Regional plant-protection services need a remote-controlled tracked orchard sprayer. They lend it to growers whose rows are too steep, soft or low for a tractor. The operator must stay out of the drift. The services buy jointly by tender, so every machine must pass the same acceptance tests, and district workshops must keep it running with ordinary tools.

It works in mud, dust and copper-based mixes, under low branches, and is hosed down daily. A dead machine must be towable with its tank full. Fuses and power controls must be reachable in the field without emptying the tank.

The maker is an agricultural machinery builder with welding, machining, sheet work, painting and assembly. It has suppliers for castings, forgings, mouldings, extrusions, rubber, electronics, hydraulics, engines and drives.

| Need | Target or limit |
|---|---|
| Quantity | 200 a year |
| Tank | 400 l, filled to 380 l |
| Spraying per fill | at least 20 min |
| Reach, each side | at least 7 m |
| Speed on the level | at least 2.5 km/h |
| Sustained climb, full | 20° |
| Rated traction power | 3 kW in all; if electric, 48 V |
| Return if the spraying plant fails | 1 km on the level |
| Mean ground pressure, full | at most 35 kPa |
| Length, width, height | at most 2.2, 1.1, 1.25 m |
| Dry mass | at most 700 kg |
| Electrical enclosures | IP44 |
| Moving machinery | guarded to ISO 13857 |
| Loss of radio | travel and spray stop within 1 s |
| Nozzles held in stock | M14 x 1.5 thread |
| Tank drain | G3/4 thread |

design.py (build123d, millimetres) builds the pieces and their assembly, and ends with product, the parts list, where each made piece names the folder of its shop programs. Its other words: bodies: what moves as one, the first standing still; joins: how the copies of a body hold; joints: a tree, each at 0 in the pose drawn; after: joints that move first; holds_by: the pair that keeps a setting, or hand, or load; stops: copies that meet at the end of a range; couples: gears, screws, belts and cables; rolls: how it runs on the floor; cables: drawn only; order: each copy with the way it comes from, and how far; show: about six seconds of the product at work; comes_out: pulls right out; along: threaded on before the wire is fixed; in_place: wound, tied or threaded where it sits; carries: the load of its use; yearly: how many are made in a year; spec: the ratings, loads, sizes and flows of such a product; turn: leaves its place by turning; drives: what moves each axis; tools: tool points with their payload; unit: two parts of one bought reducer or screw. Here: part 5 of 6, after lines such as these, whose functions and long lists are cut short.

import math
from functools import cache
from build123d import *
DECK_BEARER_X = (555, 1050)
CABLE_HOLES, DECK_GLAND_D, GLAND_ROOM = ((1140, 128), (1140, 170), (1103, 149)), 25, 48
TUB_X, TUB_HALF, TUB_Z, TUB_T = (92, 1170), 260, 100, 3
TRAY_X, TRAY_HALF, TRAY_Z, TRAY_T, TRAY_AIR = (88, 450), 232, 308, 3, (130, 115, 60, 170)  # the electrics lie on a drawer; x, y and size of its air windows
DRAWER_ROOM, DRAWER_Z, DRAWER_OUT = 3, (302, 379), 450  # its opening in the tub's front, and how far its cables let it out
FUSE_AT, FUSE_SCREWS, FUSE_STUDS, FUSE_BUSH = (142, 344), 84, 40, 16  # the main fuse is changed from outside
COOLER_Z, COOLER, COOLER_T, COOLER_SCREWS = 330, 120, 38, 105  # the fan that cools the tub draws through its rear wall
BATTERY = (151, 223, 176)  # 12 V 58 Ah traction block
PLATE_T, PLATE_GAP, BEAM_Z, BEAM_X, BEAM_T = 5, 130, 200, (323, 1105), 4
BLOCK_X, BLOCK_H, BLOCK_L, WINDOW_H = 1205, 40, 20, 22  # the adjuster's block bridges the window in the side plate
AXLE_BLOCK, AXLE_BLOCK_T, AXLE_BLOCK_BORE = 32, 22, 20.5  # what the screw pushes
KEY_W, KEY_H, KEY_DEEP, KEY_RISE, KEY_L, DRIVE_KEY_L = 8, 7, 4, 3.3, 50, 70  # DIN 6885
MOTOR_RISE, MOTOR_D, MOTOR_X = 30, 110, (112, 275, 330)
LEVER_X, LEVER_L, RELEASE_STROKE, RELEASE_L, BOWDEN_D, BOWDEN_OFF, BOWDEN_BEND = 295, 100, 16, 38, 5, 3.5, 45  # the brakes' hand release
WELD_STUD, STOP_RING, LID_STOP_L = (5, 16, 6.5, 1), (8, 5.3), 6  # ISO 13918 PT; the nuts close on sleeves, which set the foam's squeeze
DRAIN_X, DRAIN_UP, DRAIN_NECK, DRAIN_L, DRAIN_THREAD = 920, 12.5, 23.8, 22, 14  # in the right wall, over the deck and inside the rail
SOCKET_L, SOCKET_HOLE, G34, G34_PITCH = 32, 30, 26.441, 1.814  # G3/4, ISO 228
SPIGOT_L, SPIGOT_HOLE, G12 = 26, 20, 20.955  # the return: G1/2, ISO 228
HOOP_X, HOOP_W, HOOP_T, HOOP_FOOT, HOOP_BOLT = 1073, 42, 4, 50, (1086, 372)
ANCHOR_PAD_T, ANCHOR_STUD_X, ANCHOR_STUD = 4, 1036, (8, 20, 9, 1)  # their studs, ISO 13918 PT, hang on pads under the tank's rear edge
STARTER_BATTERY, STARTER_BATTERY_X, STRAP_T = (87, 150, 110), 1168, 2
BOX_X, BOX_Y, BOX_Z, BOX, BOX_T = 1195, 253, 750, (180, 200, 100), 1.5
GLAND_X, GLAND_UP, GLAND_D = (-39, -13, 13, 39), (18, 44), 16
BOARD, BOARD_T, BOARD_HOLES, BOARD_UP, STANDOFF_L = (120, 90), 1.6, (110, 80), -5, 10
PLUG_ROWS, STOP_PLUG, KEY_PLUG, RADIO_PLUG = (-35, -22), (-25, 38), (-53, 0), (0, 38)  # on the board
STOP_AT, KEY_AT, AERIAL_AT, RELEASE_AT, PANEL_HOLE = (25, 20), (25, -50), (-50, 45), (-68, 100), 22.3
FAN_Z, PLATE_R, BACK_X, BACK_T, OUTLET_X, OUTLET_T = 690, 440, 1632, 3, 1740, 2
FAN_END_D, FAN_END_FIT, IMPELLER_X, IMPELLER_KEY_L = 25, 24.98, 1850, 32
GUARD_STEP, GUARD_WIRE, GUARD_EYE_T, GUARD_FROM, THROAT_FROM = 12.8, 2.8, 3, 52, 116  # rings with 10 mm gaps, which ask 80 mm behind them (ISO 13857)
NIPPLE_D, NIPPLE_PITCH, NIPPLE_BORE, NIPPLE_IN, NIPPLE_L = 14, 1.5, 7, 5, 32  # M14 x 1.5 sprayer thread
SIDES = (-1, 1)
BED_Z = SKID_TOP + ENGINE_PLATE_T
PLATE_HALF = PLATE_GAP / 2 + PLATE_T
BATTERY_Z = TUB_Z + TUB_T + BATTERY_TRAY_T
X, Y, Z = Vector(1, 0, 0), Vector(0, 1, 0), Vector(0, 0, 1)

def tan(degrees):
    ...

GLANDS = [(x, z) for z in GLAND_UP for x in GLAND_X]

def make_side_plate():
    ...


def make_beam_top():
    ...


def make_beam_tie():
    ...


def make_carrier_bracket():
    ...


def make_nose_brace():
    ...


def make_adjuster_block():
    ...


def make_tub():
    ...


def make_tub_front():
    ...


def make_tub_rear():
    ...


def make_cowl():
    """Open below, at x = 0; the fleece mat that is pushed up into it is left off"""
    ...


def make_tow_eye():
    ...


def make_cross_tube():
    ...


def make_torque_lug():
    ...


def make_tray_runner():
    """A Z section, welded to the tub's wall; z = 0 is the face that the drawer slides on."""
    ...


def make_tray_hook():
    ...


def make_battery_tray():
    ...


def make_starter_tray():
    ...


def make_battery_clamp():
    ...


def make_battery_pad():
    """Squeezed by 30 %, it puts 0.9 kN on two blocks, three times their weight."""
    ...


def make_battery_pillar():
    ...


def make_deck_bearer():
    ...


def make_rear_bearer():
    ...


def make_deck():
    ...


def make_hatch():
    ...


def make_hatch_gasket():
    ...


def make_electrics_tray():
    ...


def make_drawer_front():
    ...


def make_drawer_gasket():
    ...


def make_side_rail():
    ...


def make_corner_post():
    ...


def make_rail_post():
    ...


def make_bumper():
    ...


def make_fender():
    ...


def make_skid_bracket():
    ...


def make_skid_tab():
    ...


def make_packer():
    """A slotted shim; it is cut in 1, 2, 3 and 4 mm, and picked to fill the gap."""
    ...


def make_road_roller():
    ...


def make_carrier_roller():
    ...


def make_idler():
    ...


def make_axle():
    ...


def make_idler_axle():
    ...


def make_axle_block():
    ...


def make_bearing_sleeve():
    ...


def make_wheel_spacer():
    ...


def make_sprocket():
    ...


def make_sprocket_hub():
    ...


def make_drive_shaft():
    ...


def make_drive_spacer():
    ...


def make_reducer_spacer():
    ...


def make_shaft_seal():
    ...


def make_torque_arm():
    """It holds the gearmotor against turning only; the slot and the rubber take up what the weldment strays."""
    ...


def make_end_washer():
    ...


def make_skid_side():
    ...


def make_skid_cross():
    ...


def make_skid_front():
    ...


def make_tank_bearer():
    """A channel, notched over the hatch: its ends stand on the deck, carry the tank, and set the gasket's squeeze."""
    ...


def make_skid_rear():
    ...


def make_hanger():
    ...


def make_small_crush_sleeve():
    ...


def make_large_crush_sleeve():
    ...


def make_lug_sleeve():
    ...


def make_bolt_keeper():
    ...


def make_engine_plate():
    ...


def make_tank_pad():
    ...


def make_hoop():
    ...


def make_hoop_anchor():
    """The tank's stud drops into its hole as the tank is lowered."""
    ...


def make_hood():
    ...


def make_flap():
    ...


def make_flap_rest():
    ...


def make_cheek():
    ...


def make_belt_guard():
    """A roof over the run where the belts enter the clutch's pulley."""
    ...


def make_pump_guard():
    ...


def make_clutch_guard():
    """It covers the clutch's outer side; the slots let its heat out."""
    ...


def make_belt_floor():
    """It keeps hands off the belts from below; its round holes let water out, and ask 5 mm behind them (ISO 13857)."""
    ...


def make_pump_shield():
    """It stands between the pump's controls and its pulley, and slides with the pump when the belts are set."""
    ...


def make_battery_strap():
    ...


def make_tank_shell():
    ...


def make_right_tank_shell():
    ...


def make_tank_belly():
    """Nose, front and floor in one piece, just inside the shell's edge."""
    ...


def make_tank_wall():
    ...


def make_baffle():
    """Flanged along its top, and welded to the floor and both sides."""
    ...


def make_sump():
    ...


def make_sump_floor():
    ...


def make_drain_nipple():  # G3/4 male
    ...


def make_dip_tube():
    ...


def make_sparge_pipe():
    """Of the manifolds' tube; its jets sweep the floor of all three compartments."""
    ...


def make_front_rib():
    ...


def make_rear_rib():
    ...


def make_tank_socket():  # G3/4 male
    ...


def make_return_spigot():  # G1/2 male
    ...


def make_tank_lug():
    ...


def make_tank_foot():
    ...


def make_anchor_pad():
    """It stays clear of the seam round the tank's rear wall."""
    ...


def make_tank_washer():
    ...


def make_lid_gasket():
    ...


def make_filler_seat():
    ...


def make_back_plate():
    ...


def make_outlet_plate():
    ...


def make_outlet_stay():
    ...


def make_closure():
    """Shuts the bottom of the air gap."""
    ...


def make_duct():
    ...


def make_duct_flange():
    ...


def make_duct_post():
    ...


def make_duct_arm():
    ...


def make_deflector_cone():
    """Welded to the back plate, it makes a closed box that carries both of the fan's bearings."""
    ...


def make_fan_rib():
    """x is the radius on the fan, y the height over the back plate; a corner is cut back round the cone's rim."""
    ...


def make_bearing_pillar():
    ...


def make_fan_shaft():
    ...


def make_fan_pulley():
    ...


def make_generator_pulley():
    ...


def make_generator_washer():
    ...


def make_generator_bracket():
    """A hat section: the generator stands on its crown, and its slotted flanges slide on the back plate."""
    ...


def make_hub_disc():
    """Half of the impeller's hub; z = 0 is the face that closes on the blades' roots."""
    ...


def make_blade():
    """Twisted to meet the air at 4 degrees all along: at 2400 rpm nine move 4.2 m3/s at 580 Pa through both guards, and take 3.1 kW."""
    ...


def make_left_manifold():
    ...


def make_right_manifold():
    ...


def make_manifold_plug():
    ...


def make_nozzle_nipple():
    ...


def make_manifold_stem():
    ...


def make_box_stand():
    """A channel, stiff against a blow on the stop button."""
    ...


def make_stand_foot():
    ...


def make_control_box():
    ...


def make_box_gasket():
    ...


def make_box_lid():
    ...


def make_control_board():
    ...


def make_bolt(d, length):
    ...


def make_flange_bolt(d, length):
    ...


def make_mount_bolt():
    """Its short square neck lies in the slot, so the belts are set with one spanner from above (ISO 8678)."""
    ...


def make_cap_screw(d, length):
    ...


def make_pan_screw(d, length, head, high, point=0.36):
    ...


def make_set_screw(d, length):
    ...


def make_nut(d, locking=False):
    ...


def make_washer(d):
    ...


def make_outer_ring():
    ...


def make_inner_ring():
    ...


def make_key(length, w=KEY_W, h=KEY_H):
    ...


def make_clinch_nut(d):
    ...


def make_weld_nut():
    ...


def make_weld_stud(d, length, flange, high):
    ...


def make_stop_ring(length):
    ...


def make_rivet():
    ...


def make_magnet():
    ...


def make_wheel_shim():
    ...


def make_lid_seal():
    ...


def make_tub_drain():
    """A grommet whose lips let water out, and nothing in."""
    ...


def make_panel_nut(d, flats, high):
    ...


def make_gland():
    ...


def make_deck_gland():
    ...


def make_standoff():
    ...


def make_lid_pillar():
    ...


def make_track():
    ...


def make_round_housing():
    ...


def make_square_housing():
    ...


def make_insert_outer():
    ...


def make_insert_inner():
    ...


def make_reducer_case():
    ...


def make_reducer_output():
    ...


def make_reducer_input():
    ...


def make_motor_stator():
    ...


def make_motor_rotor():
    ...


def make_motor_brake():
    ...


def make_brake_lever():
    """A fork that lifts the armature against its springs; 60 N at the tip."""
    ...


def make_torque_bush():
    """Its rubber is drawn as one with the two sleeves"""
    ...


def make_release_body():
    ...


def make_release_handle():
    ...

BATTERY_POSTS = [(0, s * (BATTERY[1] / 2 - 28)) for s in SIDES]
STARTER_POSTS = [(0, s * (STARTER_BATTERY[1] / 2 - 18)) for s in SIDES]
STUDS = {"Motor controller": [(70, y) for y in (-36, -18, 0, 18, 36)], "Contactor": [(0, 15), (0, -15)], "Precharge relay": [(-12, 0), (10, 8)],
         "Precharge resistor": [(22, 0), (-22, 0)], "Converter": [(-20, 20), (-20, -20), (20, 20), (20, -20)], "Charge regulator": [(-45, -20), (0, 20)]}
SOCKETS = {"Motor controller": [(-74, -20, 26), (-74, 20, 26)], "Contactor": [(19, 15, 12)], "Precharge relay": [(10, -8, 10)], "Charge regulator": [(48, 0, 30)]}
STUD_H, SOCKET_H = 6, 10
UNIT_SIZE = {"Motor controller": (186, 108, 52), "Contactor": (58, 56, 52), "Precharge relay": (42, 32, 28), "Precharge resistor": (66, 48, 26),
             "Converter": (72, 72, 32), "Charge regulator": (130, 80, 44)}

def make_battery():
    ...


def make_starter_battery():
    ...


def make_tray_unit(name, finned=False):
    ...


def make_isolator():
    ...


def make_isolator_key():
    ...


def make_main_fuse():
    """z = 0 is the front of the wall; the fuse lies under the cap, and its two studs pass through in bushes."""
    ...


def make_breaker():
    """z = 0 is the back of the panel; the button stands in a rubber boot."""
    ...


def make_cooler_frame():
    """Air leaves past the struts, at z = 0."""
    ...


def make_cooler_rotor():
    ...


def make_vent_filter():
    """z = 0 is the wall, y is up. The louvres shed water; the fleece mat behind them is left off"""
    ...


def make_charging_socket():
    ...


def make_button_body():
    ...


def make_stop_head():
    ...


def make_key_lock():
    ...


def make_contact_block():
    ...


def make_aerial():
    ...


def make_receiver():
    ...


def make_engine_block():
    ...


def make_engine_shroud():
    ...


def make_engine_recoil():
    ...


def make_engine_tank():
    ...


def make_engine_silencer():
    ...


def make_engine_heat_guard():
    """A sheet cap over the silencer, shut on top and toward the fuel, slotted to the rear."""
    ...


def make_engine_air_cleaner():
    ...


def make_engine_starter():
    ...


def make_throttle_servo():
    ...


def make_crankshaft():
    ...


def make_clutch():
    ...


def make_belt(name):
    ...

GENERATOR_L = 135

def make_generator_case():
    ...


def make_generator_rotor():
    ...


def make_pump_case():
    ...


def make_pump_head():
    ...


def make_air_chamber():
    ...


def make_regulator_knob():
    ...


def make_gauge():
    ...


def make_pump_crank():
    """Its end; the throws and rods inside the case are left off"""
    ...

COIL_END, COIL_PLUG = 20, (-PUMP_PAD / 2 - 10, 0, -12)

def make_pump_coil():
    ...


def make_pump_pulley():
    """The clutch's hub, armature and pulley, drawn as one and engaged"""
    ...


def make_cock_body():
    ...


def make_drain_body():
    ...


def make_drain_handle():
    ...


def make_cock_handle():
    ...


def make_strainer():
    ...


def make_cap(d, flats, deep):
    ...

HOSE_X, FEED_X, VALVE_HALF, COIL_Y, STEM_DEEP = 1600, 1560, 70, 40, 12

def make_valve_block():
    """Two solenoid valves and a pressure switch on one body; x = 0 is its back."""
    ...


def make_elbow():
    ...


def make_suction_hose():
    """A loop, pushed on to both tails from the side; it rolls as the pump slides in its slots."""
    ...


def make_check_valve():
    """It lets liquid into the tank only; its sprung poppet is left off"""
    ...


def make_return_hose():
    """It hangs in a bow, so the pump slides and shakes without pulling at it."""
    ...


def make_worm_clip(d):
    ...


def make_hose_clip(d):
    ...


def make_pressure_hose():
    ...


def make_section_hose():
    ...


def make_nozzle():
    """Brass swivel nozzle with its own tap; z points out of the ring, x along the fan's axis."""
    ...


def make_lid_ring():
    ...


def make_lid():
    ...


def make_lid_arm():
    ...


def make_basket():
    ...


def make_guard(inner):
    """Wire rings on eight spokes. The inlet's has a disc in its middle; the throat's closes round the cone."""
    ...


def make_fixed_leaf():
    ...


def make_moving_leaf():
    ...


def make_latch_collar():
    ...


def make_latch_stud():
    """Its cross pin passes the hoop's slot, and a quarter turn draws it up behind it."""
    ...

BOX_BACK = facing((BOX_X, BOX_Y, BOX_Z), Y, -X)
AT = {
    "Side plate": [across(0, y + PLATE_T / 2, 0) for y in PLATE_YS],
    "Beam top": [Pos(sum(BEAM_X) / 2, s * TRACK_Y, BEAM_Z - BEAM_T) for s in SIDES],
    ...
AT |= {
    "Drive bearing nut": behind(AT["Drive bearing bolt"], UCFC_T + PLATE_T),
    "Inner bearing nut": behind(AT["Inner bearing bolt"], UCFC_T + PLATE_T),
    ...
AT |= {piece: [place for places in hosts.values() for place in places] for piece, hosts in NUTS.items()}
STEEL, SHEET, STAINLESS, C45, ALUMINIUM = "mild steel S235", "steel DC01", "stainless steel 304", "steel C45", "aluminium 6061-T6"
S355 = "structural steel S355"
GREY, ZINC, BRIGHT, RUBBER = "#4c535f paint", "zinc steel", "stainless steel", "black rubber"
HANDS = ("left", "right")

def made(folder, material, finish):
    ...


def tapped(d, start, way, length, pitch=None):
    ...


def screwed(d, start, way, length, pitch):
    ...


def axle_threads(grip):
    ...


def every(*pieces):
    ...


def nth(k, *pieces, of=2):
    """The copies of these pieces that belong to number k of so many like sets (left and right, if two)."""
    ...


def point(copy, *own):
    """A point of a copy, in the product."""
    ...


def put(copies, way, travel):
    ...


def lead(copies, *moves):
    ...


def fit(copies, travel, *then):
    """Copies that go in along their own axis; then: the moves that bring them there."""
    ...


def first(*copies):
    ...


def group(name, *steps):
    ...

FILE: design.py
def drive_steps(k, s):
    """The shaft is set in its two self-aligning units; then the gearmotor is pushed on to it, and tied by its arm."""
    hand, (reducer_key, hub_key), ways = HANDS[k], nth(k, "Drive key"), (Z * -300, X * -200, X * -200, X * -200)
    outer, inner = [nth(2 * k + n, "Drive bearing housing", "Drive bearing outer", "Drive bearing inner", of=4) for n in range(2)]
    bush_washer, nut_washer = nth(k, "Torque washer")
    return (lead(nth(k, "Shaft seal"), Y * -s * 100, Z * 500) + lead(nth(k, "Torque bush"), Y * -s * 40, Z * 500) + fit(nth(k, "Torque bolt"), 55, Z * 500)
            + fit([bush_washer], 60, Z * 500)
            + lead(inner, Y * -s * (PLATE_T + 0.6), X * -250) + [step for bolt, way in zip(nth(k, "Inner bearing bolt"), ways) for step in fit([bolt], 35, way)]
            + [step for nut, way in zip(nth(k, "Inner bearing nut"), ways) for step in fit([nut], 16, way)]
            + group(f"{hand} sprocket", first(*nth(k, "Sprocket hub")), put(nth(k, "Sprocket"), Y * -s, 50), fit(nth(k, "Sprocket bolt"), 40))
            + lead(nth(k, "Drive spacer"), Y * s * 20, X * -300) + put([f"@{hand} sprocket"], -X, 350)
            + group(f"{hand} shaft", first(*nth(k, "Drive shaft")), put([hub_key], X, 20)) + put([f"@{hand} shaft"], Y * s, 400)
            + put(outer, Y * s, 90) + fit(nth(k, "Drive bearing bolt"), 90) + [step for nut, way in zip(nth(k, "Drive bearing nut"), ways) for step in fit([nut], 17, way)]
            + lead(nth(k, "Reducer spacer"), Y * -s * 150, Z * 500) + lead([reducer_key], X * 20, Y * -s * 60, Z * 500)
            + group(f"{hand} drive", first(*nth(k, "Reducer case", "Reducer output", "Reducer input")), put(nth(k, "Motor stator", "Motor rotor", "Motor brake", "Brake lever"), X, 60),
                    fit(nth(k, "Motor screw"), 250), put(nth(k, "Torque arm"), Y * -s, 30), fit(nth(k, "Reducer screw"), 60))
            + lead([f"@{hand} drive"], Y * -s * 135, Z * 600) + fit([f"End washer-{k + 1}"], 20, Z * 500) + fit([f"End bolt-{k + 1}"], 40, Z * 500)
            + fit([nut_washer], 60, Z * 500) + fit(nth(k, "Torque nut"), 60, Z * 500) + fit(nth(k, "Set screw", of=3), 70))


def manifold_steps(k):
    pipe = ("Left manifold-1", "Right manifold-1")[k]
    return group(f"{HANDS[k]} manifold", first(pipe), fit(nth(k, "Manifold plug"), 20), fit(nth(k, "Nozzle nipple"), 20), fit(nth(k, "Manifold stem"), 20))


def stud(copy, k):
    """The top of a terminal stud on one of the tray's units."""
    name = copy.rpartition("-")[0]
    return point(copy, *STUDS[name][k], UNIT_SIZE[name][2] + STUD_H)


def socket(copy, k=0):
    name = copy.rpartition("-")[0]
    return point(copy, *SOCKETS[name][k][:2], UNIT_SIZE[name][2] + SOCKET_H - 3)


def post(k, outer):
    """The top of a traction battery's outer or inner post."""
    return point(f"Battery-{k}", *BATTERY_POSTS[(k > 2) == outer], BATTERY[2] + 10)


def in_box(*own):
    return (BOX_BACK * Pos(*own)).position


def from_board(k, shift=0):
    """From plug k of the board down through its gland, and inward through the stand's window."""
    x, z = GLANDS[k]
    y = BOARD_UP + PLUG_ROWS[k >= len(GLAND_X)]
    inside = [in_box(x + shift, y, STANDOFF_L + BOARD_T + 1), in_box(x + shift, y, z)] if z > GLAND_UP[0] else [in_box(x + shift, y - 6, z - 2), in_box(x + shift, y - 30, z)]
    drop = -BOX[1] / 2 - 38 - z / 3
    return [*inside, in_box(x + shift, drop, z), in_box(x + shift, drop, -24)]


def under_deck(hole, shift, z):
    """Down through a gland, round a hanging loop that lets the drawer out, and forward under the deck's bearers."""
    (x, y), low = (CABLE_HOLES[hole][0] + shift[0], CABLE_HOLES[hole][1] + shift[1]), z - DRAWER_OUT / 2 - 30 - shift[0]
    rise = DECK_BEARER_X[1] - shift[0]
    return [(x, y, BED_Z + 70), (x, y, low), (rise, y, low), (rise, y + 2 * shift[1], z)]


def moved(p, **changed):
    """A point with some of its coordinates changed."""
    return Vector(changed.get("x", p.X), changed.get("y", p.Y), changed.get("z", p.Z))


def cable(d, finish, *corners, bend=None, ends=("chassis", "chassis")):
    """A cable on the chassis through these corners, each rounded to 3.2 diameters, or to bend; ends: the bodies that it joins."""
    corners = [Vector(c) for c in corners]
    ways = [(b - a).normalized() for a, b in zip(corners, corners[1:])]
    through = [(corners[0], ways[0])]
    for corner, before, after in zip(corners[1:], ways, ways[1:]):
        back = (bend or 3.2 * d) * tan(before.get_angle(after) / 2)
        through += [(corner - before * back, before), (corner + after * back, after)]
    through.append((corners[-1], ways[-1]))
    kept = [p for p, q in zip(through, through[1:]) if (p[0] - q[0]).length > 1] + through[-1:]
    bodies = [ends[0], *["chassis"] * (len(kept) - 2), ends[1]]
    return {"d": d, "finish": finish, "through": [[body, list(p), list(way)] for body, (p, way) in zip(bodies, kept)]}


RED, BLACK, ORANGE, GREY_LEAD = "red rubber", "black rubber", "orange rubber", "grey rubber"
CONTROLLERS = every("Motor controller")
PLUS, MINUS = [[stud(copy, 2 - s * k) for copy, s in zip(CONTROLLERS, SIDES)] for k in (2, 1)]  # the two inner studs of each controller
SWITCHED, FUSED = [point("Isolator-1", s * 13, 0, -52) for s in SIDES]
STARTER_MINUS, STARTER_PLUS = [point("Starter battery-1", *p, STARTER_BATTERY[2] + 10) for p in STARTER_POSTS]
CONVERTER_FEED, CHARGE_FEED, SMALL_FEED = [[point(copy, 0, s * 10, -38) for s in SIDES] for copy in every("Main breaker", "Small breaker")]
LOOM_Z, LOOM_END, UPRIGHT_X = (376, 386), 620, HOOP_X + 38  # two layers under the deck's bearers, and where they fan out; behind the hoop
MOTOR_LOOP, BATTERY_LOOP, LOOP_Z = 730, 920, 322  # leads to the drawer lie in loops over the batteries


def power_cables():
    contactor_in, contactor_out = stud("Contactor-1", 0), stud("Contactor-1", 1)
    fuse_out, fuse_in = [point("Main fuse-1", s * FUSE_STUDS / 2, 0, -16) for s in SIDES]
    relay, resistor = [[stud(f"Precharge {name}-1", k) for k in range(2)] for name in ("relay", "resistor")]
    minus, plus, lane = post(1, False), post(3, False), TRAY_HALF - 8
    return [*[cable(10, BLACK, post(a, outer), post(b, outer)) for a, b, outer in ((1, 2, True), (2, 4, False), (4, 3, True))],
            cable(10, RED, plus, moved(plus, x=770, z=LOOP_Z), moved(plus, x=BATTERY_LOOP - 30, z=LOOP_Z), moved(fuse_in, x=BATTERY_LOOP - 30, y=lane),
                  moved(fuse_in, x=176, y=lane), moved(fuse_in, x=145), fuse_in),
            cable(10, RED, fuse_out + X * 5, (fuse_out.X + 5, 92, 370), (FUSED.X + 5, 42, 370), FUSED + X * 5),
            cable(10, RED, SWITCHED, moved(SWITCHED, x=190, y=-2), moved(SWITCHED, x=315, y=-2), moved(contactor_in, x=350), contactor_in),
            cable(8, RED, contactor_out, moved(PLUS[0], x=contactor_out.X), PLUS[0]),
            cable(8, RED, contactor_out, moved(contactor_out, x=455), (455, -20, 332), moved(PLUS[1], x=455, z=332), moved(PLUS[1], x=395), PLUS[1]),
            *[cable(8, BLACK, minus, (770, minus.Y + s * 14, LOOP_Z), (BATTERY_LOOP, minus.Y + s * 14, LOOP_Z), moved(end, x=BATTERY_LOOP), end) for s, end in zip(SIDES, MINUS)],
            cable(3, RED, contactor_in, moved(contactor_in, x=relay[0].X, y=-20), relay[0]),
            cable(3, RED, relay[1], moved(relay[1], x=resistor[0].X, y=35), resistor[0]),
            cable(3, RED, resistor[1], moved(PLUS[1], y=90), PLUS[1])]


def motor_cables(k, s):
    box, hall = point(f"Motor stator-{k + 1}", MOTOR_X[1] - 8, 0, 66), socket(CONTROLLERS[k], k) + X * 7
    phases = [(stud(CONTROLLERS[k], 2 + s * n), box + Y * s * (n - 1) * 14) for n in range(3)]
    sensors, low, high = point(f"Motor stator-{k + 1}", MOTOR_X[1] - 30, -s * 22, 66), s * 146, s * 208
    return [*[cable(7, ORANGE, p, moved(p, x=MOTOR_LOOP), moved(end, x=MOTOR_LOOP, z=LOOP_Z - 4), moved(end, x=540), end) for p, end in phases],
            cable(6, GREY_LEAD, sensors, moved(sensors, y=low), moved(sensors, x=MOTOR_LOOP + 25, y=low), moved(hall, x=MOTOR_LOOP + 25, y=high),
                  moved(hall, x=280, y=high), moved(hall, x=240), hall)]


def release_cables():
    """From the handle through the deck and over the batteries, to the stop on each brake and on to its lever."""
    (x, y), run, cables = CABLE_HOLES[2], BATTERY_Z + BATTERY[2] + 19, []
    for k, s in enumerate(SIDES):
        start, end = point("Release handle-1", -s * BOWDEN_OFF, 0, -10 - RELEASE_STROKE), point(f"Brake lever-{k + 1}", LEVER_X + 6, 0, LEVER_L)
        cables.append(cable(BOWDEN_D, BLACK, start, moved(start, y=BOX_Y - RELEASE_L - 12), (x - s * 4, y - 2, start.Z), (x - s * 4, y - 2, run), ((x + 4, x - 65)[k], s * 76, run),
                            moved(end, x=625, z=run), moved(end, x=565), end, bend=BOWDEN_BEND, ends=("release", f"{HANDS[k]} brake lever")))
    return cables


def charging_cables():
    source, phases = point("Generator case-1", 0, 0, -GENERATOR_L - 14), socket("Charge regulator-1") + X * 7
    plus, minus, feed, back, *outputs = [stud(copy, k) for copy, n in (("Charge regulator-1", 2), ("Converter-1", 4)) for k in range(n)]
    charger = point("Charging socket-1", 0, 0, -24)
    return [cable(9, ORANGE, source, moved(source, x=1310), (*CABLE_HOLES[0], source.Z - 60), *under_deck(0, (0, 4), LOOM_Z[0])[1:],
                  moved(phases, x=LOOM_END, z=LOOM_Z[0]), moved(phases, x=480), phases),
            *[cable(5, RED, p, moved(p, x=162, y=p.Y * 2.5), moved(ends[0], x=162), ends[0]) for p, ends in ((FUSED, CHARGE_FEED), (SWITCHED, CONVERTER_FEED))],
            *[cable(5, RED, p, moved(p, x=176), moved(ends[1], x=170, y=ends[1].Y * 1.2), ends[1]) for p, ends in ((plus, CHARGE_FEED), (feed, CONVERTER_FEED))],
            cable(5, RED, CHARGE_FEED[1], (140, 100, 322), (140, 180, 322), moved(charger, x=132, y=charger.Y - 4), charger - Y * 4),
            cable(5, BLACK, charger + Y * 4, moved(charger, x=140, y=charger.Y + 4), (150, 190, 372), moved(minus, x=175, z=372), minus),
            cable(5, BLACK, minus, moved(MINUS[1], x=285, y=95), moved(MINUS[1], x=320), MINUS[1]),
            cable(5, BLACK, back, moved(MINUS[0], x=245, y=-92), moved(MINUS[0], x=320), MINUS[0]),
            cable(4, RED, STARTER_PLUS, moved(STARTER_PLUS, y=120), moved(SMALL_FEED[0], y=170), SMALL_FEED[0]),
            *[cable(4, colour, end, *turn, (CABLE_HOLES[0][0] + s * 3, CABLE_HOLES[0][1] - 5, end.Z), *under_deck(0, (s * 3, -5), LOOM_Z[0] - s * 3)[1:],
                    (LOOM_END, 22 + s * 3, LOOM_Z[0]), (320 - s * 3, 22 + s * 3, 372), moved(p, x=285 - s * 8), p)
              for colour, end, turn, p, s in ((RED, SMALL_FEED[1], [moved(SMALL_FEED[1], y=CABLE_HOLES[0][1] - 5)], outputs[0], 1),
                                              (BLACK, STARTER_MINUS, [moved(STARTER_MINUS, x=CABLE_HOLES[0][0] - 3, z=604)], outputs[1], -1))]]

def engine_cables():
    solenoid, earth = point("Engine block-1", -83, -112, 142), point("Engine block-1", -208, 135, 10)
    relay, servo = point("Engine block-1", -248, -86, 238), point("Engine block-1", -346, -45, 290)
    return [cable(8, RED, STARTER_PLUS, moved(STARTER_PLUS, x=UPRIGHT_X), moved(STARTER_PLUS, x=UPRIGHT_X, z=495), (UPRIGHT_X, -380, 495), (solenoid.X + 30, -380, 495), solenoid + X * 30, solenoid),
            cable(6, BLACK, *[point("Engine block-1", *at) for at in ((-118, -129, 142), (-134, -146, 160), (-156, -146, 180), (-160, -131, 190))]),  # solenoid to starter
            cable(8, BLACK, STARTER_MINUS, moved(STARTER_MINUS, x=earth.X), moved(earth, y=STARTER_MINUS.Y), earth),
            cable(6, BLACK, *from_board(5), (UPRIGHT_X - 5, 120, relay.Z), moved(relay, x=UPRIGHT_X - 5, y=-345), relay),
            cable(5, BLACK, *from_board(6), (UPRIGHT_X - 5, 130, servo.Z), moved(servo, x=UPRIGHT_X - 5), servo)]


def control_cables():
    coil, relay = socket("Contactor-1"), socket("Precharge relay-1") + X * 7
    switch_in, switch_out = [point("Release body-1", 0, s * 9, 8 - RELEASE_L) for s in SIDES]
    valves, clutch = point("Valve block-1", HOSE_X - BACK_X - 30, COIL_Y, 42), point("Pump coil-1", *COIL_PLUG)
    signals = [socket(copy, 1 - k) - Y * s * 13 for k, (copy, s) in enumerate(zip(CONTROLLERS, SIDES))]
    top = STANDOFF_L + BOARD_T + 1
    cooler, (x, y) = point("Cooler frame-1", COOLER / 2, 0, 2), CABLE_HOLES[2]
    return [cable(4, RED, *from_board(1, 2.2), moved(SMALL_FEED[1], x=1235, y=175), moved(SMALL_FEED[1], y=175), SMALL_FEED[1]),
            cable(4, BLACK, *from_board(1, -2.2), moved(STARTER_MINUS, x=1200, z=STARTER_MINUS.Z + 18), moved(STARTER_MINUS, x=1185), STARTER_MINUS),
            cable(3, BLACK, switch_out, moved(switch_out, z=535), (x, y + 5, 490), (x, y + 5, 400), moved(cooler, x=x + 22, y=y, z=385), moved(cooler, x=x + 20, y=90), cooler),
            cable(3, BLACK, coil + Y * 6, moved(coil, x=435, y=-22), moved(relay, x=435), relay),
            cable(7, BLACK, *from_board(0), moved(valves, x=1235, y=100, z=590), moved(valves, x=1290), valves),
            cable(6, BLACK, *from_board(4), moved(clutch, x=1262), clutch),
            cable(5, BLACK, *from_board(2), moved(switch_in, x=1148, y=232, z=574), switch_in),
            cable(5, BLACK, switch_out, (CABLE_HOLES[1][0] + 5, CABLE_HOLES[1][1], 490), *under_deck(1, (5, 0), LOOM_Z[1])[1:],
                  moved(coil, x=LOOM_END, z=LOOM_Z[1]), moved(coil, x=480), coil + X * 7),
            *[cable(6, GREY_LEAD, *from_board(k), *under_deck(1, (-3, s * 4), LOOM_Z[1]), (LOOM_END, s * 100, LOOM_Z[1]), (500, s * 100, 348), (260, s * 100, 348), moved(end, y=s * 100), end)
              for k, s, end in zip((3, 7), SIDES, signals)],
            *[cable(4, RED, point(f"{name} contacts-1", 0, 0, -47), in_box(*lead_at, 36), in_box(x, BOARD_UP + y, 28), in_box(x, BOARD_UP + y, top))
              for name, lead_at, (x, y) in (("Stop", (-STOP_AT[0], STOP_AT[1]), STOP_PLUG), ("Key switch", (-KEY_AT[0], KEY_AT[1]), KEY_PLUG))],
            *[cable(1.4, colour, *[point("Receiver-1", x, 10, z) for z in (20, 32)], *[in_box(RADIO_PLUG[0] + x, BOARD_UP + RADIO_PLUG[1], z) for z in (42, top)])
              for colour, x in ((BLACK, -2.5), (RED, 0), (ORANGE, 2.5))],
            cable(2, BLACK, point("Aerial-1", 0, 0, -10), point("Aerial-1", 0, 0, -50), point("Receiver-1", 44, 0, 10), point("Receiver-1", 26, 0, 10))]


if __name__ == "__main__":
    assembly = Compound(children=[
        *[place * make_side_plate() for place in AT["Side plate"]],  # Side plate
        *[place * make_beam_top() for place in AT["Beam top"]],  # Beam top
        *[place * make_beam_tie() for place in AT["Beam tie"]],  # Beam tie
        *[place * make_adjuster_block() for place in AT["Adjuster block"]],  # Adjuster block
        *[place * make_tub() for place in AT["Tub"]],  # Tub
        *[place * make_tub_front() for place in AT["Tub front"]],  # Tub front
        *[place * make_tub_rear() for place in AT["Tub rear"]],  # Tub rear
        *[place * make_cross_tube() for place in AT["Cross tube"]],  # Cross tube
        *[place * make_battery_tray() for place in AT["Battery tray"]],  # Battery tray
        *[place * make_deck_bearer() for place in AT["Deck bearer"]],  # Deck bearer
        *[place * make_rear_bearer() for place in AT["Rear bearer"]],  # Rear bearer
        *[place * make_deck() for place in AT["Deck"]],  # Deck
        *[place * make_side_rail() for place in AT["Side rail"]],  # Side rail
        *[place * make_corner_post() for place in AT["Corner post"]],  # Corner post
        *[place * make_rail_post() for place in AT["Rail post"]],  # Rail post
        *[place * make_deck_bearer() for place in AT["Front rail"]],  # Front rail
        *[place * make_bumper() for place in AT["Bumper"]],  # Bumper
        *[place * make_skid_bracket() for place in AT["Skid bracket"]],  # Skid bracket
        *[place * make_skid_tab() for place in AT["Skid tab"]],  # Skid tab
        *[place * make_battery_clamp() for place in AT["Battery clamp"]],  # Battery clamp
        *[place * make_hatch() for place in AT["Hatch"]],  # Hatch
        *[place * make_tank_bearer() for place in AT["Tank bearer"]],  # Tank bearer
        *[place * make_electrics_tray() for place in AT["Electrics tray"]],  # Electrics tray
        *[place * make_road_roller() for place in AT["Road roller"]],  # Road roller
        *[place * make_idler() for place in AT["Idler"]],  # Idler
        *[place * make_carrier_roller() for place in AT["Carrier roller"]],  # Carrier roller
        *[place * make_axle() for place in AT["Axle"]],  # Axle
        *[place * make_bearing_sleeve() for place in AT["Bearing sleeve"]],  # Bearing sleeve
        *[place * make_wheel_spacer() for place in AT["Wheel spacer"]],  # Wheel spacer
        *[place * make_reducer_spacer() for place in AT["Reducer spacer"]],  # Reducer spacer
        *[place * make_sprocket() for place in AT["Sprocket"]],  # Sprocket
        *[place * make_sprocket_hub() for place in AT["Sprocket hub"]],  # Sprocket hub
        *[place * make_drive_shaft() for place in AT["Drive shaft"]],  # Drive shaft
        *[place * make_drive_spacer() for place in AT["Drive spacer"]],  # Drive spacer
        *[place * make_end_washer() for place in AT["End washer"]],  # End washer
        *[place * make_skid_side() for place in AT["Skid side"]],  # Skid side
        *[place * make_skid_cross() for place in AT["Skid cross"]],  # Skid cross
        *[place * make_skid_rear() for place in AT["Skid rear"]],  # Skid rear
        *[place * make_hanger() for place in AT["Hanger"]],  # Hanger
        *[place * make_small_crush_sleeve() for place in AT["Small crush sleeve"]],  # Small crush sleeve
        *[place * make_large_crush_sleeve() for place in AT["Large crush sleeve"]],  # Large crush sleeve
        *[place * make_engine_plate() for place in AT["Engine plate"]],  # Engine plate
        *[place * make_starter_tray() for place in AT["Starter tray"]],  # Starter tray
        *[place * make_tank_pad() for place in AT["Tank pad"]],  # Tank pad
        *[place * make_battery_strap() for place in AT["Battery strap"]],  # Battery strap
        *[place * make_back_plate() for place in AT["Back plate"]],  # Back plate
        *[place * make_outlet_stay() for place in AT["Outlet stay"]],  # Outlet stay
        *[place * make_closure() for place in AT["Closure"]],  # Closure
        *[place * make_outlet_plate() for place in AT["Outlet plate"]],  # Outlet plate
        *[place * make_duct() for place in AT["Duct"]],  # Duct
        *[place * make_duct_flange() for place in AT["Duct flange"]],  # Duct flange
        *[place * make_duct_post() for place in AT["Duct post"]],  # Duct post
        *[place * make_duct_arm() for place in AT["Duct arm"]],  # Duct arm
        *[place * make_generator_bracket() for place in AT["Generator bracket"]],  # Generator bracket
        *[place * make_deflector_cone() for place in AT["Deflector cone"]],  # Deflector cone
        *[place * make_bearing_pillar() for place in AT["Bearing pillar"]],  # Bearing pillar
        *[place * make_fan_shaft() for place in AT["Fan shaft"]],  # Fan shaft
        *[place * make_fan_pulley() for place in AT["Fan pulley"]],  # Fan pulley
        *[place * make_generator_washer() for place in AT["Generator washer"]],  # Generator washer
        *[place * make_generator_pulley() for place in AT["Generator pulley"]],  # Generator pulley
        *[place * make_hub_disc() for place in AT["Hub disc"]],  # Hub disc
        *[place * make_blade() for place in AT["Blade"]],  # Blade
        *[place * make_left_manifold() for place in AT["Left manifold"]],  # Left manifold
        *[place * make_right_manifold() for place in AT["Right manifold"]],  # Right manifold
        *[place * make_manifold_plug() for place in AT["Manifold plug"]],  # Manifold plug
        *[place * make_nozzle_nipple() for place in AT["Nozzle nipple"]],  # Nozzle nipple
        *[place * make_manifold_stem() for place in AT["Manifold stem"]],  # Manifold stem
        *[place * make_tank_shell() for place in AT["Tank shell"]],  # Tank shell
        *[place * make_tank_belly() for place in AT["Tank belly"]],  # Tank belly
        *[place * make_tank_wall() for place in AT["Tank wall"]],  # Tank wall
        *[place * make_baffle() for place in AT["Baffle"]],  # Baffle
        *[place * make_front_rib() for place in AT["Front rib"]],  # Front rib
        *[place * make_rear_rib() for place in AT["Rear rib"]],  # Rear rib
        *[place * make_tank_socket() for place in AT["Tank socket"]],  # Tank socket
        *[place * make_return_spigot() for place in AT["Return spigot"]],  # Return spigot
        *[place * make_tank_lug() for place in AT["Tank lug"]],  # Tank lug
        *[place * make_tank_foot() for place in AT["Tank foot"]],  # Tank foot
        *[place * make_lid_gasket() for place in AT["Lid gasket"]],  # Lid gasket
        *[place * make_hoop() for place in AT["Hoop"]],  # Hoop
        *[place * make_hood() for place in AT["Hood"]],  # Hood
        *[place * make_cheek() for place in AT["Cheek"]],  # Cheek
        *[place * make_belt_guard() for place in AT["Belt guard"]],  # Belt guard
        *[place * make_pump_guard() for place in AT["Pump guard"]],  # Pump guard
        *[place * make_clutch_guard() for place in AT["Clutch guard"]],  # Clutch guard
        *[place * make_belt_floor() for place in AT["Belt floor"]],  # Belt floor
        *[place * make_box_stand() for place in AT["Box stand"]],  # Box stand
        *[place * make_control_box() for place in AT["Control box"]],  # Control box
        *[place * make_box_lid() for place in AT["Box lid"]],  # Box lid
        *[place * make_box_gasket() for place in AT["Box gasket"]],  # Box gasket
        *[place * make_control_board() for place in AT["Control board"]],  # Control board
        *[place * make_hatch_gasket() for place in AT["Hatch gasket"]],  # Hatch gasket
        *[place * make_packer() for place in AT["Packer"]],  # Packer
        *[place * make_idler_axle() for place in AT["Idler axle"]],  # Idler axle
        *[place * make_axle_block() for place in AT["Axle block"]],  # Axle block
        *[place * make_skid_front() for place in AT["Skid front"]],  # Skid front
        *[place * make_fan_rib() for place in AT["Fan rib"]],  # Fan rib
        *[place * make_right_tank_shell() for place in AT["Right tank shell"]],  # Right tank shell
        *[place * make_sump() for place in AT["Sump"]],  # Sump
        *[place * make_sump_floor() for place in AT["Sump floor"]],  # Sump floor
        *[place * make_drain_nipple() for place in AT["Drain nipple"]],  # Drain nipple
        *[place * make_dip_tube() for place in AT["Dip tube"]],  # Dip tube
        *[place * make_sparge_pipe() for place in AT["Sparge pipe"]],  # Sparge pipe
        *[place * make_manifold_plug() for place in AT["Sparge plug"]],  # Sparge plug
        *[place * make_pump_shield() for place in AT["Pump shield"]],  # Pump shield
        *[place * make_stand_foot() for place in AT["Stand foot"]],  # Stand foot
        *[place * make_carrier_bracket() for place in AT["Carrier bracket"]],  # Carrier bracket
        *[place * make_nose_brace() for place in AT["Nose brace"]],  # Nose brace
        *[place * make_fender() for place in AT["Fender"]],  # Fender
        *[place * make_tow_eye() for place in AT["Tow eye"]],  # Tow eye
        *[place * make_cowl() for place in AT["Cowl"]],  # Cowl
        *[place * make_tray_runner() for place in AT["Tray runner"]],  # Tray runner
        *[place * make_tray_hook() for place in AT["Tray hook"]],  # Tray hook
        *[place * make_drawer_front() for place in AT["Drawer front"]],  # Drawer front
        *[place * make_drawer_gasket() for place in AT["Drawer gasket"]],  # Drawer gasket
        *[place * make_battery_pillar() for place in AT["Battery pillar"]],  # Battery pillar
        *[place * make_battery_pad() for place in AT["Battery pad"]],  # Battery pad
        *[place * make_torque_lug() for place in AT["Torque lug"]],  # Torque lug
        *[place * make_torque_arm() for place in AT["Torque arm"]],  # Torque arm
        *[place * make_shaft_seal() for place in AT["Shaft seal"]],  # Shaft seal
        *[place * make_bolt_keeper() for place in AT["Bolt keeper"]],  # Bolt keeper
        *[place * make_lug_sleeve() for place in AT["Lug sleeve"]],  # Lug sleeve
        *[place * make_tank_washer() for place in AT["Tank washer"]],  # Tank washer
        *[place * make_flap() for place in AT["Flap"]],  # Flap
        *[place * make_flap_rest() for place in AT["Flap rest"]],  # Flap rest
        *[place * make_filler_seat() for place in AT["Filler seat"]],  # Filler seat
        *[place * make_hoop_anchor() for place in AT["Hoop anchor"]],  # Hoop anchor
        *[place * make_anchor_pad() for place in AT["Anchor pad"]],  # Anchor pad
        *[place * make_cap_screw(5, 10) for place in AT["Hatch screw"]],  # Hatch screw
        *[place * make_washer(16) for place in AT["Axle washer"]],  # Axle washer
        *[place * make_bolt(12, 90) for place in AT["Adjuster screw"]],  # Adjuster screw
        *[place * make_nut(12) for place in AT["Adjuster nut"]],  # Adjuster nut
        *[place * make_flange_bolt(10, 20) for place in AT["Reducer screw"]],  # Reducer screw
        *[place * make_cap_screw(8, 25) for place in AT["Motor screw"]],  # Motor screw
        *[place * make_cap_screw(5, 10) for place in AT["Isolator screw"]],  # Isolator screw
        *[place * make_cap_screw(5, 10) for place in AT["Fuse screw"]],  # Fuse screw
        *[place * make_flange_bolt(10, 30) for place in AT["Sprocket bolt"]],  # Sprocket bolt
        *[place * make_bolt(10, 30) for place in AT["Drive bearing bolt"]],  # Drive bearing bolt
        *[place * make_nut(10, True) for place in AT["Drive bearing nut"]],  # Drive bearing nut
        *[place * make_bolt(10, 30) for place in AT["Inner bearing bolt"]],  # Inner bearing bolt
        *[place * make_nut(10, True) for place in AT["Inner bearing nut"]],  # Inner bearing nut
        *[place * make_bolt(10, 50) for place in AT["Torque bolt"]],  # Torque bolt
        *[place * make_washer(10) for place in AT["Torque washer"]],  # Torque washer
        *[place * make_nut(10, True) for place in AT["Torque nut"]],  # Torque nut
        *[place * make_flange_bolt(6, 16) for place in AT["Carrier bolt"]],  # Carrier bolt
        *[place * make_flange_bolt(10, 25) for place in AT["End bolt"]],  # End bolt
        *[place * make_flange_bolt(8, 16) for place in AT["Battery bolt"]],  # Battery bolt
        *[place * make_cap_screw(5, 16) for place in AT["Drawer screw"]],  # Drawer screw
        *[place * make_cap_screw(5, 10) for place in AT["Unit screw"]],  # Unit screw
        *[place * make_cap_screw(4, 20) for place in AT["Cooler screw"]],  # Cooler screw
        *[place * make_nut(4, True) for place in AT["Cooler nut"]],  # Cooler nut
        *[place * make_flange_bolt(8, 50) for place in AT["Skid bolt"]],  # Skid bolt
        *[place * make_bolt(8, 80) for place in AT["Skid rear bolt"]],  # Skid rear bolt
        *[place * make_nut(8, True) for place in AT["Skid nut"]],  # Skid nut
        *[place * make_washer(8) for place in AT["Skid washer"]],  # Skid washer
        *[place * make_washer(10) for place in AT["Mount washer"]],  # Mount washer
        *[place * make_nut(10, True) for place in AT["Mount nut"]],  # Mount nut
        *[place * make_flange_bolt(6, 16) for place in AT["Coil bolt"]],  # Coil bolt
        *[place * make_flange_bolt(6, 12) for place in AT["Strap bolt"]],  # Strap bolt
        *[place * make_bolt(10, 50) for place in AT["Back plate bolt"]],  # Back plate bolt
        *[place * make_nut(10, True) for place in AT["Back plate nut"]],  # Back plate nut
        *[place * make_flange_bolt(10, 35) for place in AT["Fan bearing bolt"]],  # Fan bearing bolt
        *[place * make_bolt(6, 50) for place in AT["Hub bolt"]],  # Hub bolt
        *[place * make_nut(6, True) for place in AT["Hub nut"]],  # Hub nut
        *[place * make_bolt(10, 80) for place in AT["Arm bolt"]],  # Arm bolt
        *[place * make_nut(10, True) for place in AT["Arm nut"]],  # Arm nut
        *[place * make_flange_bolt(8, 16) for place in AT["Outlet bolt"]],  # Outlet bolt
        *[place * make_flange_bolt(6, 12) for place in AT["Guard bolt"]],  # Guard bolt
        *[place * make_flange_bolt(8, 16) for place in AT["Generator bolt"]],  # Generator bolt
        *[place * make_flange_bolt(8, 20) for place in AT["Generator end bolt"]],  # Generator end bolt
        *[place * make_washer(8) for place in AT["Bracket washer"]],  # Bracket washer
        *[place * make_bolt(8, 20) for place in AT["Bracket bolt"]],  # Bracket bolt
        *[place * make_nut(8, True) for place in AT["Bracket nut"]],  # Bracket nut
        *[place * make_flange_bolt(6, 10) for place in AT["Belt guard bolt"]],  # Belt guard bolt
        *[place * make_flange_bolt(8, 25) for place in AT["Foot bolt"]],  # Foot bolt
        *[place * make_flange_bolt(8, 45) for place in AT["Lug bolt"]],  # Lug bolt
        *[place * make_flange_bolt(6, 16) for place in AT["Hoop bolt"]],  # Hoop bolt
        *[place * make_flange_bolt(6, 10) for place in AT["Hood bolt"]],  # Hood bolt
        *[place * make_flange_bolt(6, 10) for place in AT["Hood rear bolt"]],  # Hood rear bolt
        *[place * make_flange_bolt(8, 16) for place in AT["Cheek bolt"]],  # Cheek bolt
        *[place * make_flange_bolt(6, 16) for place in AT["Stand bolt"]],  # Stand bolt
        *[place * make_bolt(6, 12) for place in AT["Lid bolt"]],  # Lid bolt
        *[place * make_set_screw(6, 6) for place in AT["Set screw"]],  # Set screw
        *[place * make_nut(14) for place in AT["Stem nut"]],  # Stem nut
        *[place * make_pan_screw(3, 6, 5.6, 2.4) for place in AT["Board screw"]],  # Board screw
        *[place * make_weld_stud(*ANCHOR_STUD) for place in AT["Anchor stud"]],  # Anchor stud
        *[place * make_nut(8, True) for place in AT["Anchor nut"]],  # Anchor nut
        *[place * make_weld_stud(*WELD_STUD) for place in AT["Filler stud"]],  # Filler stud
        *[place * make_stop_ring(LID_STOP_L) for place in AT["Filler spacer"]],  # Filler spacer
        *[place * make_washer(5) for place in AT["Filler washer"]],  # Filler washer
        *[place * make_nut(5, True) for place in AT["Filler nut"]],  # Filler nut
        *[place * make_stop_ring(TUB_X[0] - TRAY_X[0]) for place in AT["Drawer spacer"]],  # Drawer spacer
        *[place * make_rivet() for place in AT["Hinge rivet"]],  # Hinge rivet
        *[place * make_magnet() for place in AT["Flap magnet"]],  # Flap magnet
        *[place * make_clinch_nut(5) for place in AT["Small clinch nut"]],  # Small clinch nut
        *[place * make_clinch_nut(6) for place in AT["Large clinch nut"]],  # Large clinch nut
        *[place * make_flange_bolt(6, 12) for place in AT["Valve bolt"]],  # Valve bolt
        *[place * make_standoff() for place in AT["Standoff"]],  # Standoff
        *[place * make_outer_ring() for place in AT["Wheel bearing outer"]],  # Wheel bearing outer
        *[place * make_inner_ring() for place in AT["Wheel bearing inner"]],  # Wheel bearing inner
        *[place * make_nut(16, True) for place in AT["Axle nut"]],  # Axle nut
        *[place * make_weld_nut() for place in AT["Weld nut"]],  # Weld nut
        *[place * make_mount_bolt() for place in AT["Mount bolt"]],  # Mount bolt
        *[place * make_wheel_shim() for place in AT["Wheel shim"]],  # Wheel shim
        *[place * make_lid_seal() for place in AT["Lid seal"]],  # Lid seal
        *[place * make_breaker() for place in AT["Main breaker"]],  # Main breaker
        *[place * make_breaker() for place in AT["Small breaker"]],  # Small breaker
        *[place * make_cooler_frame() for place in AT["Cooler frame"]],  # Cooler frame
        *[place * make_cooler_rotor() for place in AT["Cooler rotor"]],  # Cooler rotor
        *[place * make_vent_filter() for place in AT["Vent filter"]],  # Vent filter
        *[place * make_key(DRIVE_KEY_L) for place in AT["Drive key"]],  # Drive key
        *[place * make_key(KEY_L) for place in AT["Pulley key"]],  # Pulley key
        *[place * make_key(IMPELLER_KEY_L) for place in AT["Impeller key"]],  # Impeller key
        *[place * make_key(IMPELLER_KEY_L) for place in AT["Pump key"]],  # Pump key
        *[place * make_key(20, 6, 6) for place in AT["Generator key"]],  # Generator key
        *[place * make_deck_gland() for place in AT["Deck gland"]],  # Deck gland
        *[place * make_panel_nut(DECK_GLAND_D, 30, 6) for place in AT["Deck gland nut"]],  # Deck gland nut
        *[place * make_tub_drain() for place in AT["Tub drain"]],  # Tub drain
        *[place * make_track() for place in AT["Track"]],  # Track
        *[place * make_reducer_case() for place in AT["Reducer case"]],  # Reducer case
        *[place * make_reducer_input() for place in AT["Reducer input"]],  # Reducer input
        *[place * make_reducer_output() for place in AT["Reducer output"]],  # Reducer output
        *[place * make_motor_stator() for place in AT["Motor stator"]],  # Motor stator
        *[place * make_motor_rotor() for place in AT["Motor rotor"]],  # Motor rotor
        *[place * make_motor_brake() for place in AT["Motor brake"]],  # Motor brake
        *[place * make_brake_lever() for place in AT["Brake lever"]],  # Brake lever
        *[place * make_torque_bush() for place in AT["Torque bush"]],  # Torque bush
        *[place * make_release_body() for place in AT["Release body"]],  # Release body
        *[place * make_release_handle() for place in AT["Release handle"]],  # Release handle
        *[place * make_round_housing() for place in AT["Drive bearing housing"]],  # Drive bearing housing
        *[place * make_insert_outer() for place in AT["Drive bearing outer"]],  # Drive bearing outer
        *[place * make_insert_inner() for place in AT["Drive bearing inner"]],  # Drive bearing inner
        *[place * make_square_housing() for place in AT["Fan bearing housing"]],  # Fan bearing housing
        *[place * make_insert_outer() for place in AT["Fan bearing outer"]],  # Fan bearing outer
        *[place * make_insert_inner() for place in AT["Fan bearing inner"]],  # Fan bearing inner
        *[place * make_battery() for place in AT["Battery"]],  # Battery
        *[place * make_starter_battery() for place in AT["Starter battery"]],  # Starter battery
        *[place * make_tray_unit("Motor controller", True) for place in AT["Motor controller"]],  # Motor controller
        *[place * make_tray_unit("Contactor") for place in AT["Contactor"]],  # Contactor
        *[place * make_tray_unit("Precharge relay") for place in AT["Precharge relay"]],  # Precharge relay
        *[place * make_tray_unit("Precharge resistor") for place in AT["Precharge resistor"]],  # Precharge resistor
        *[place * make_main_fuse() for place in AT["Main fuse"]],  # Main fuse
        *[place * make_tray_unit("Converter", True) for place in AT["Converter"]],  # Converter
        *[place * make_tray_unit("Charge regulator", True) for place in AT["Charge regulator"]],  # Charge regulator
        *[place * make_isolator() for place in AT["Isolator"]],  # Isolator
        *[place * make_isolator_key() for place in AT["Isolator key"]],  # Isolator key
        *[place * make_charging_socket() for place in AT["Charging socket"]],  # Charging socket
        *[place * make_panel_nut(22, 27, 6) for place in AT["Panel nut"]],  # Panel nut
        *[place * make_engine_block() for place in AT["Engine block"]],  # Engine block
        *[place * make_engine_shroud() for place in AT["Engine shroud"]],  # Engine shroud
        *[place * make_engine_recoil() for place in AT["Engine recoil"]],  # Engine recoil
        *[place * make_engine_tank() for place in AT["Engine tank"]],  # Engine tank
        *[place * make_engine_silencer() for place in AT["Engine silencer"]],  # Engine silencer
        *[place * make_engine_heat_guard() for place in AT["Engine heat guard"]],  # Engine heat guard
        *[place * make_engine_air_cleaner() for place in AT["Engine air cleaner"]],  # Engine air cleaner
        *[place * make_engine_starter() for place in AT["Engine starter"]],  # Engine starter
        *[place * make_throttle_servo() for place in AT["Throttle servo"]],  # Throttle servo
        *[place * make_crankshaft() for place in AT["Crankshaft"]],  # Crankshaft
        *[place * make_clutch() for place in AT["Clutch"]],  # Clutch
        *[place * make_belt("Engine belt") for place in AT["Engine belt"]],  # Engine belt
        *[place * make_belt("Pump belt") for place in AT["Pump belt"]],  # Pump belt
        *[place * make_belt("Generator belt") for place in AT["Generator belt"]],  # Generator belt
        *[place * make_generator_case() for place in AT["Generator case"]],  # Generator case
        *[place * make_generator_rotor() for place in AT["Generator rotor"]],  # Generator rotor
        *[place * make_pump_case() for place in AT["Pump case"]],  # Pump case
        *[place * make_pump_head() for place in AT["Pump head"]],  # Pump head
        *[place * make_air_chamber() for place in AT["Air chamber"]],  # Air chamber
        *[place * make_regulator_knob() for place in AT["Regulator knob"]],  # Regulator knob
        *[place * make_gauge() for place in AT["Pressure gauge"]],  # Pressure gauge
        *[place * make_pump_crank() for place in AT["Pump crank"]],  # Pump crank
        *[place * make_pump_coil() for place in AT["Pump coil"]],  # Pump coil
        *[place * make_pump_pulley() for place in AT["Pump pulley"]],  # Pump pulley
        *[place * make_guard(GUARD_FROM) for place in AT["Fan guard"]],  # Fan guard
        *[place * make_guard(THROAT_FROM) for place in AT["Throat guard"]],  # Throat guard
        *[place * make_nozzle() for place in AT["Nozzle"]],  # Nozzle
        *[place * make_elbow() for place in AT["Feed elbow"]],  # Feed elbow
        *[place * make_cap(NIPPLE_D, 19, STEM_DEEP) for place in AT["Flush cap"]],  # Flush cap
        *[place * make_valve_block() for place in AT["Valve block"]],  # Valve block
        *[place * make_hose_clip(27) for place in AT["Suction clip"]],  # Suction clip
        *[place * make_worm_clip(22) for place in AT["Return clip"]],  # Return clip
        *[place * make_section_hose() for place in AT["Section hose"]],  # Section hose
        *[place * make_pressure_hose() for place in AT["Pressure hose"]],  # Pressure hose
        *[place * make_suction_hose() for place in AT["Suction hose"]],  # Suction hose
        *[place * make_return_hose() for place in AT["Return hose"]],  # Return hose
        *[place * make_check_valve() for place in AT["Check valve"]],  # Check valve
        *[place * make_cock_body() for place in AT["Cock body"]],  # Cock body
        *[place * make_cock_handle() for place in AT["Cock handle"]],  # Cock handle
        *[place * make_drain_body() for place in AT["Drain body"]],  # Drain body
        *[place * make_drain_handle() for place in AT["Drain handle"]],  # Drain handle
        *[place * make_strainer() for place in AT["Strainer"]],  # Strainer
        *[place * make_lid_ring() for place in AT["Filler ring"]],  # Filler ring
        *[place * make_lid() for place in AT["Filler lid"]],  # Filler lid
        *[place * make_lid_arm() for place in AT["Lid arm"]],  # Lid arm
        *[place * make_basket() for place in AT["Filler basket"]],  # Filler basket
        *[place * make_fixed_leaf() for place in AT["Hinge fixed leaf"]],  # Hinge fixed leaf
        *[place * make_moving_leaf() for place in AT["Hinge moving leaf"]],  # Hinge moving leaf
        *[place * make_latch_collar() for place in AT["Latch collar"]],  # Latch collar

        *[place * make_latch_stud() for place in AT["Latch stud"]],  # Latch stud
        *[place * make_lid_pillar() for place in AT["Lid pillar"]],  # Lid pillar
        *[place * make_receiver() for place in AT["Receiver"]],  # Receiver
        *[place * make_gland() for place in AT["Gland"]],  # Gland
        *[place * make_panel_nut(GLAND_D, 20, 5) for place in AT["Gland nut"]],  # Gland nut
        *[place * make_button_body() for place in AT["Stop body"]],  # Stop body
        *[place * make_stop_head() for place in AT["Stop head"]],  # Stop head
        *[place * make_contact_block() for place in AT["Stop contacts"]],  # Stop contacts
        *[place * make_button_body() for place in AT["Key switch body"]],  # Key switch body
        *[place * make_key_lock() for place in AT["Key switch lock"]],  # Key switch lock
        *[place * make_contact_block() for place in AT["Key switch contacts"]],  # Key switch contacts
        *[place * make_aerial() for place in AT["Aerial"]],  # Aerial
        *[place * make_panel_nut(12, 15, 4) for place in AT["Neck nut"]],  # Neck nut
    ])

product = {
    "name": "Remote-controlled tracked orchard sprayer",
    "yearly": 200,
    "pieces": {
        "Side plate": made("side_plate", STEEL, GREY),
        "Beam top": made("beam_top", STEEL, GREY),
        "Beam tie": made("beam_tie", STEEL, GREY),
        "Adjuster block": made("adjuster_block", STEEL, GREY) | {"threads": [tapped(12, (0, 0, -BLOCK_L / 2), Z, BLOCK_L)]},
        "Tub": made("tub", STEEL, GREY),
        "Tub front": made("tub_front", STEEL, GREY),
        "Tub rear": made("tub_rear", STEEL, GREY),
        "Cross tube": made("cross_tube", STEEL, GREY),
        "Battery tray": made("battery_tray", STEEL, GREY),
        "Deck bearer": made("deck_bearer", STEEL, GREY),
        "Rear bearer": made("rear_bearer", STEEL, GREY),
        "Deck": made("deck", STEEL, GREY),
        "Side rail": made("side_rail", STEEL, GREY),
        "Corner post": made("corner_post", STEEL, GREY),
        "Rail post": made("rail_post", STEEL, GREY),
        "Front rail": made("deck_bearer", STEEL, GREY),
        "Bumper": made("bumper", STEEL, GREY),
        "Skid bracket": made("skid_bracket", STEEL, GREY),
        "Skid tab": made("skid_tab", STEEL, GREY),
        "Battery clamp": made("battery_clamp", STEEL, GREY),
        "Hatch": made("hatch", SHEET, GREY),
        "Tank bearer": made("tank_bearer", STEEL, GREY),
        "Electrics tray": made("electrics_tray", STEEL, GREY),
        "Road roller": made("road_roller", "cast iron", GREY),
        "Idler": made("idler", "cast iron", GREY),
        "Carrier roller": made("carrier_roller", STEEL, ZINC),
        "Axle": made("axle", C45, ZINC) | axle_threads(PLATE_HALF),
        "Bearing sleeve": made("bearing_sleeve", S355, ZINC),
        "Wheel spacer": made("wheel_spacer", S355, ZINC),
        "Reducer spacer": made("reducer_spacer", STEEL, ZINC),
        "Sprocket": made("sprocket", C45, "black paint"),
        "Sprocket hub": made("sprocket_hub", C45, "blackened steel"),
        "Drive shaft": made("drive_shaft", C45, "blackened steel"),
        "Drive spacer": made("drive_spacer", STEEL, ZINC),
        "End washer": made("end_washer", C45, ZINC),
        "Skid side": made("skid_side", STEEL, GREY),
        "Skid cross": made("skid_cross", STEEL, GREY),
        "Skid rear": made("skid_rear", STEEL, GREY),
        "Hanger": made("hanger", STEEL, GREY),
        "Small crush sleeve": made("small_crush_sleeve", STEEL, GREY),
        "Large crush sleeve": made("large_crush_sleeve", STEEL, GREY),
        "Engine plate": made("engine_plate", STEEL, GREY),
        "Starter tray": made("starter_tray", STEEL, GREY),
        "Tank pad": made("tank_pad", "rubber EPDM", RUBBER),
        "Battery strap": made("battery_strap", STEEL, ZINC),
        "Back plate": made("back_plate", STEEL, GREY),
        "Outlet stay": made("outlet_stay", STEEL, GREY),
        "Closure": made("closure", STEEL, GREY),
        "Outlet plate": made("outlet_plate", STEEL, GREY),
        "Duct": made("duct", STEEL, GREY),
        "Duct flange": made("duct_flange", STEEL, GREY),
        "Duct post": made("duct_post", STEEL, GREY),
        "Duct arm": made("duct_arm", STEEL, GREY),
        "Generator bracket": made("generator_bracket", STEEL, GREY),
        "Deflector cone": made("deflector_cone", SHEET, GREY),
        "Bearing pillar": made("bearing_pillar", STEEL, GREY),
        "Fan shaft": made("fan_shaft", C45, ZINC),
        "Fan pulley": made("fan_pulley", ALUMINIUM, "black anodised aluminium"),
        "Generator washer": made("generator_washer", C45, ZINC),
        "Generator pulley": made("generator_pulley", ALUMINIUM, "black anodised aluminium"),
        "Hub disc": made("hub_disc", ALUMINIUM, "aluminium"),
        "Blade": made("blade", "PA6-GF30", "white plastic"),
        "Left manifold": made("left_manifold", STAINLESS, BRIGHT),
        "Right manifold": made("right_manifold", STAINLESS, BRIGHT),
        "Manifold plug": made("manifold_plug", STAINLESS, BRIGHT),
        "Nozzle nipple": made("nozzle_nipple", STAINLESS, BRIGHT),
        "Manifold stem": made("manifold_stem", STAINLESS, BRIGHT),
        "Tank shell": made("tank_shell", STAINLESS, BRIGHT),
        "Tank belly": made("tank_belly", STAINLESS, BRIGHT),
        "Tank wall": made("tank_wall", STAINLESS, BRIGHT),
        "Baffle": made("baffle", STAINLESS, BRIGHT),
        "Front rib": made("front_rib", STAINLESS, BRIGHT),
        "Rear rib": made("rear_rib", STAINLESS, BRIGHT),
        "Tank socket": made("tank_socket", STAINLESS, BRIGHT) | {"threads": [screwed(G34, (0, 0, SOCKET_L), -Z, 18, G34_PITCH)]},
        "Return spigot": made("return_spigot", STAINLESS, BRIGHT) | {"threads": [screwed(G12, (0, 0, SPIGOT_L), -Z, 14, G34_PITCH)]},
        "Tank lug": made("tank_lug", STAINLESS, BRIGHT),
        "Tank foot": made("tank_foot", STAINLESS, BRIGHT),
        "Lid gasket": made("lid_gasket", "foam", RUBBER),
        "Hoop": made("hoop", STEEL, GREY),
        "Hood": made("hood", SHEET, GREY),
        "Cheek": made("cheek", STEEL, GREY),
        "Belt guard": made("belt_guard", STEEL, GREY),
        "Pump guard": made("pump_guard", STEEL, GREY),
        "Clutch guard": made("clutch_guard", STEEL, GREY),
        "Belt floor": made("belt_floor", STEEL, GREY),
        "Box stand": made("box_stand", STEEL, GREY),
        "Control box": made("control_box", SHEET, GREY),
        "Box lid": made("box_lid", SHEET, GREY),
        "Box gasket": made("box_gasket", "foam", RUBBER),
        "Control board": made("control_board", "FR4", "green plastic"),
        "Hatch gasket": made("hatch_gasket", "foam", RUBBER),
        "Packer": made("packer", STEEL, ZINC),
        "Idler axle": made("idler_axle", C45, ZINC) | axle_threads(PLATE_HALF + AXLE_BLOCK_T),
        "Axle block": made("axle_block", STEEL, ZINC),
        "Skid front": made("skid_front", STEEL, GREY),
        "Fan rib": made("fan_rib", STEEL, GREY),
        "Right tank shell": made("right_tank_shell", STAINLESS, BRIGHT),
        "Sump": made("sump", STAINLESS, BRIGHT),
        "Sump floor": made("sump_floor", STAINLESS, BRIGHT),
        "Drain nipple": made("drain_nipple", STAINLESS, BRIGHT) | {"threads": [screwed(G34, (0, 0, DRAIN_L), -Z, DRAIN_THREAD, G34_PITCH)]},
        "Dip tube": made("dip_tube", STAINLESS, BRIGHT),
        "Sparge pipe": made("sparge_pipe", STAINLESS, BRIGHT),
        "Sparge plug": made("manifold_plug", STAINLESS, BRIGHT),
        "Pump shield": made("pump_shield", STEEL, GREY),
        "Stand foot": made("stand_foot", STEEL, GREY),
        "Carrier bracket": made("carrier_bracket", STEEL, GREY),
        "Nose brace": made("nose_brace", STEEL, GREY),
        "Fender": made("fender", SHEET, GREY),
        "Tow eye": made("tow_eye", STEEL, GREY),
        "Cowl": made("cowl", STEEL, GREY),
        "Tray runner": made("tray_runner", STEEL, GREY),
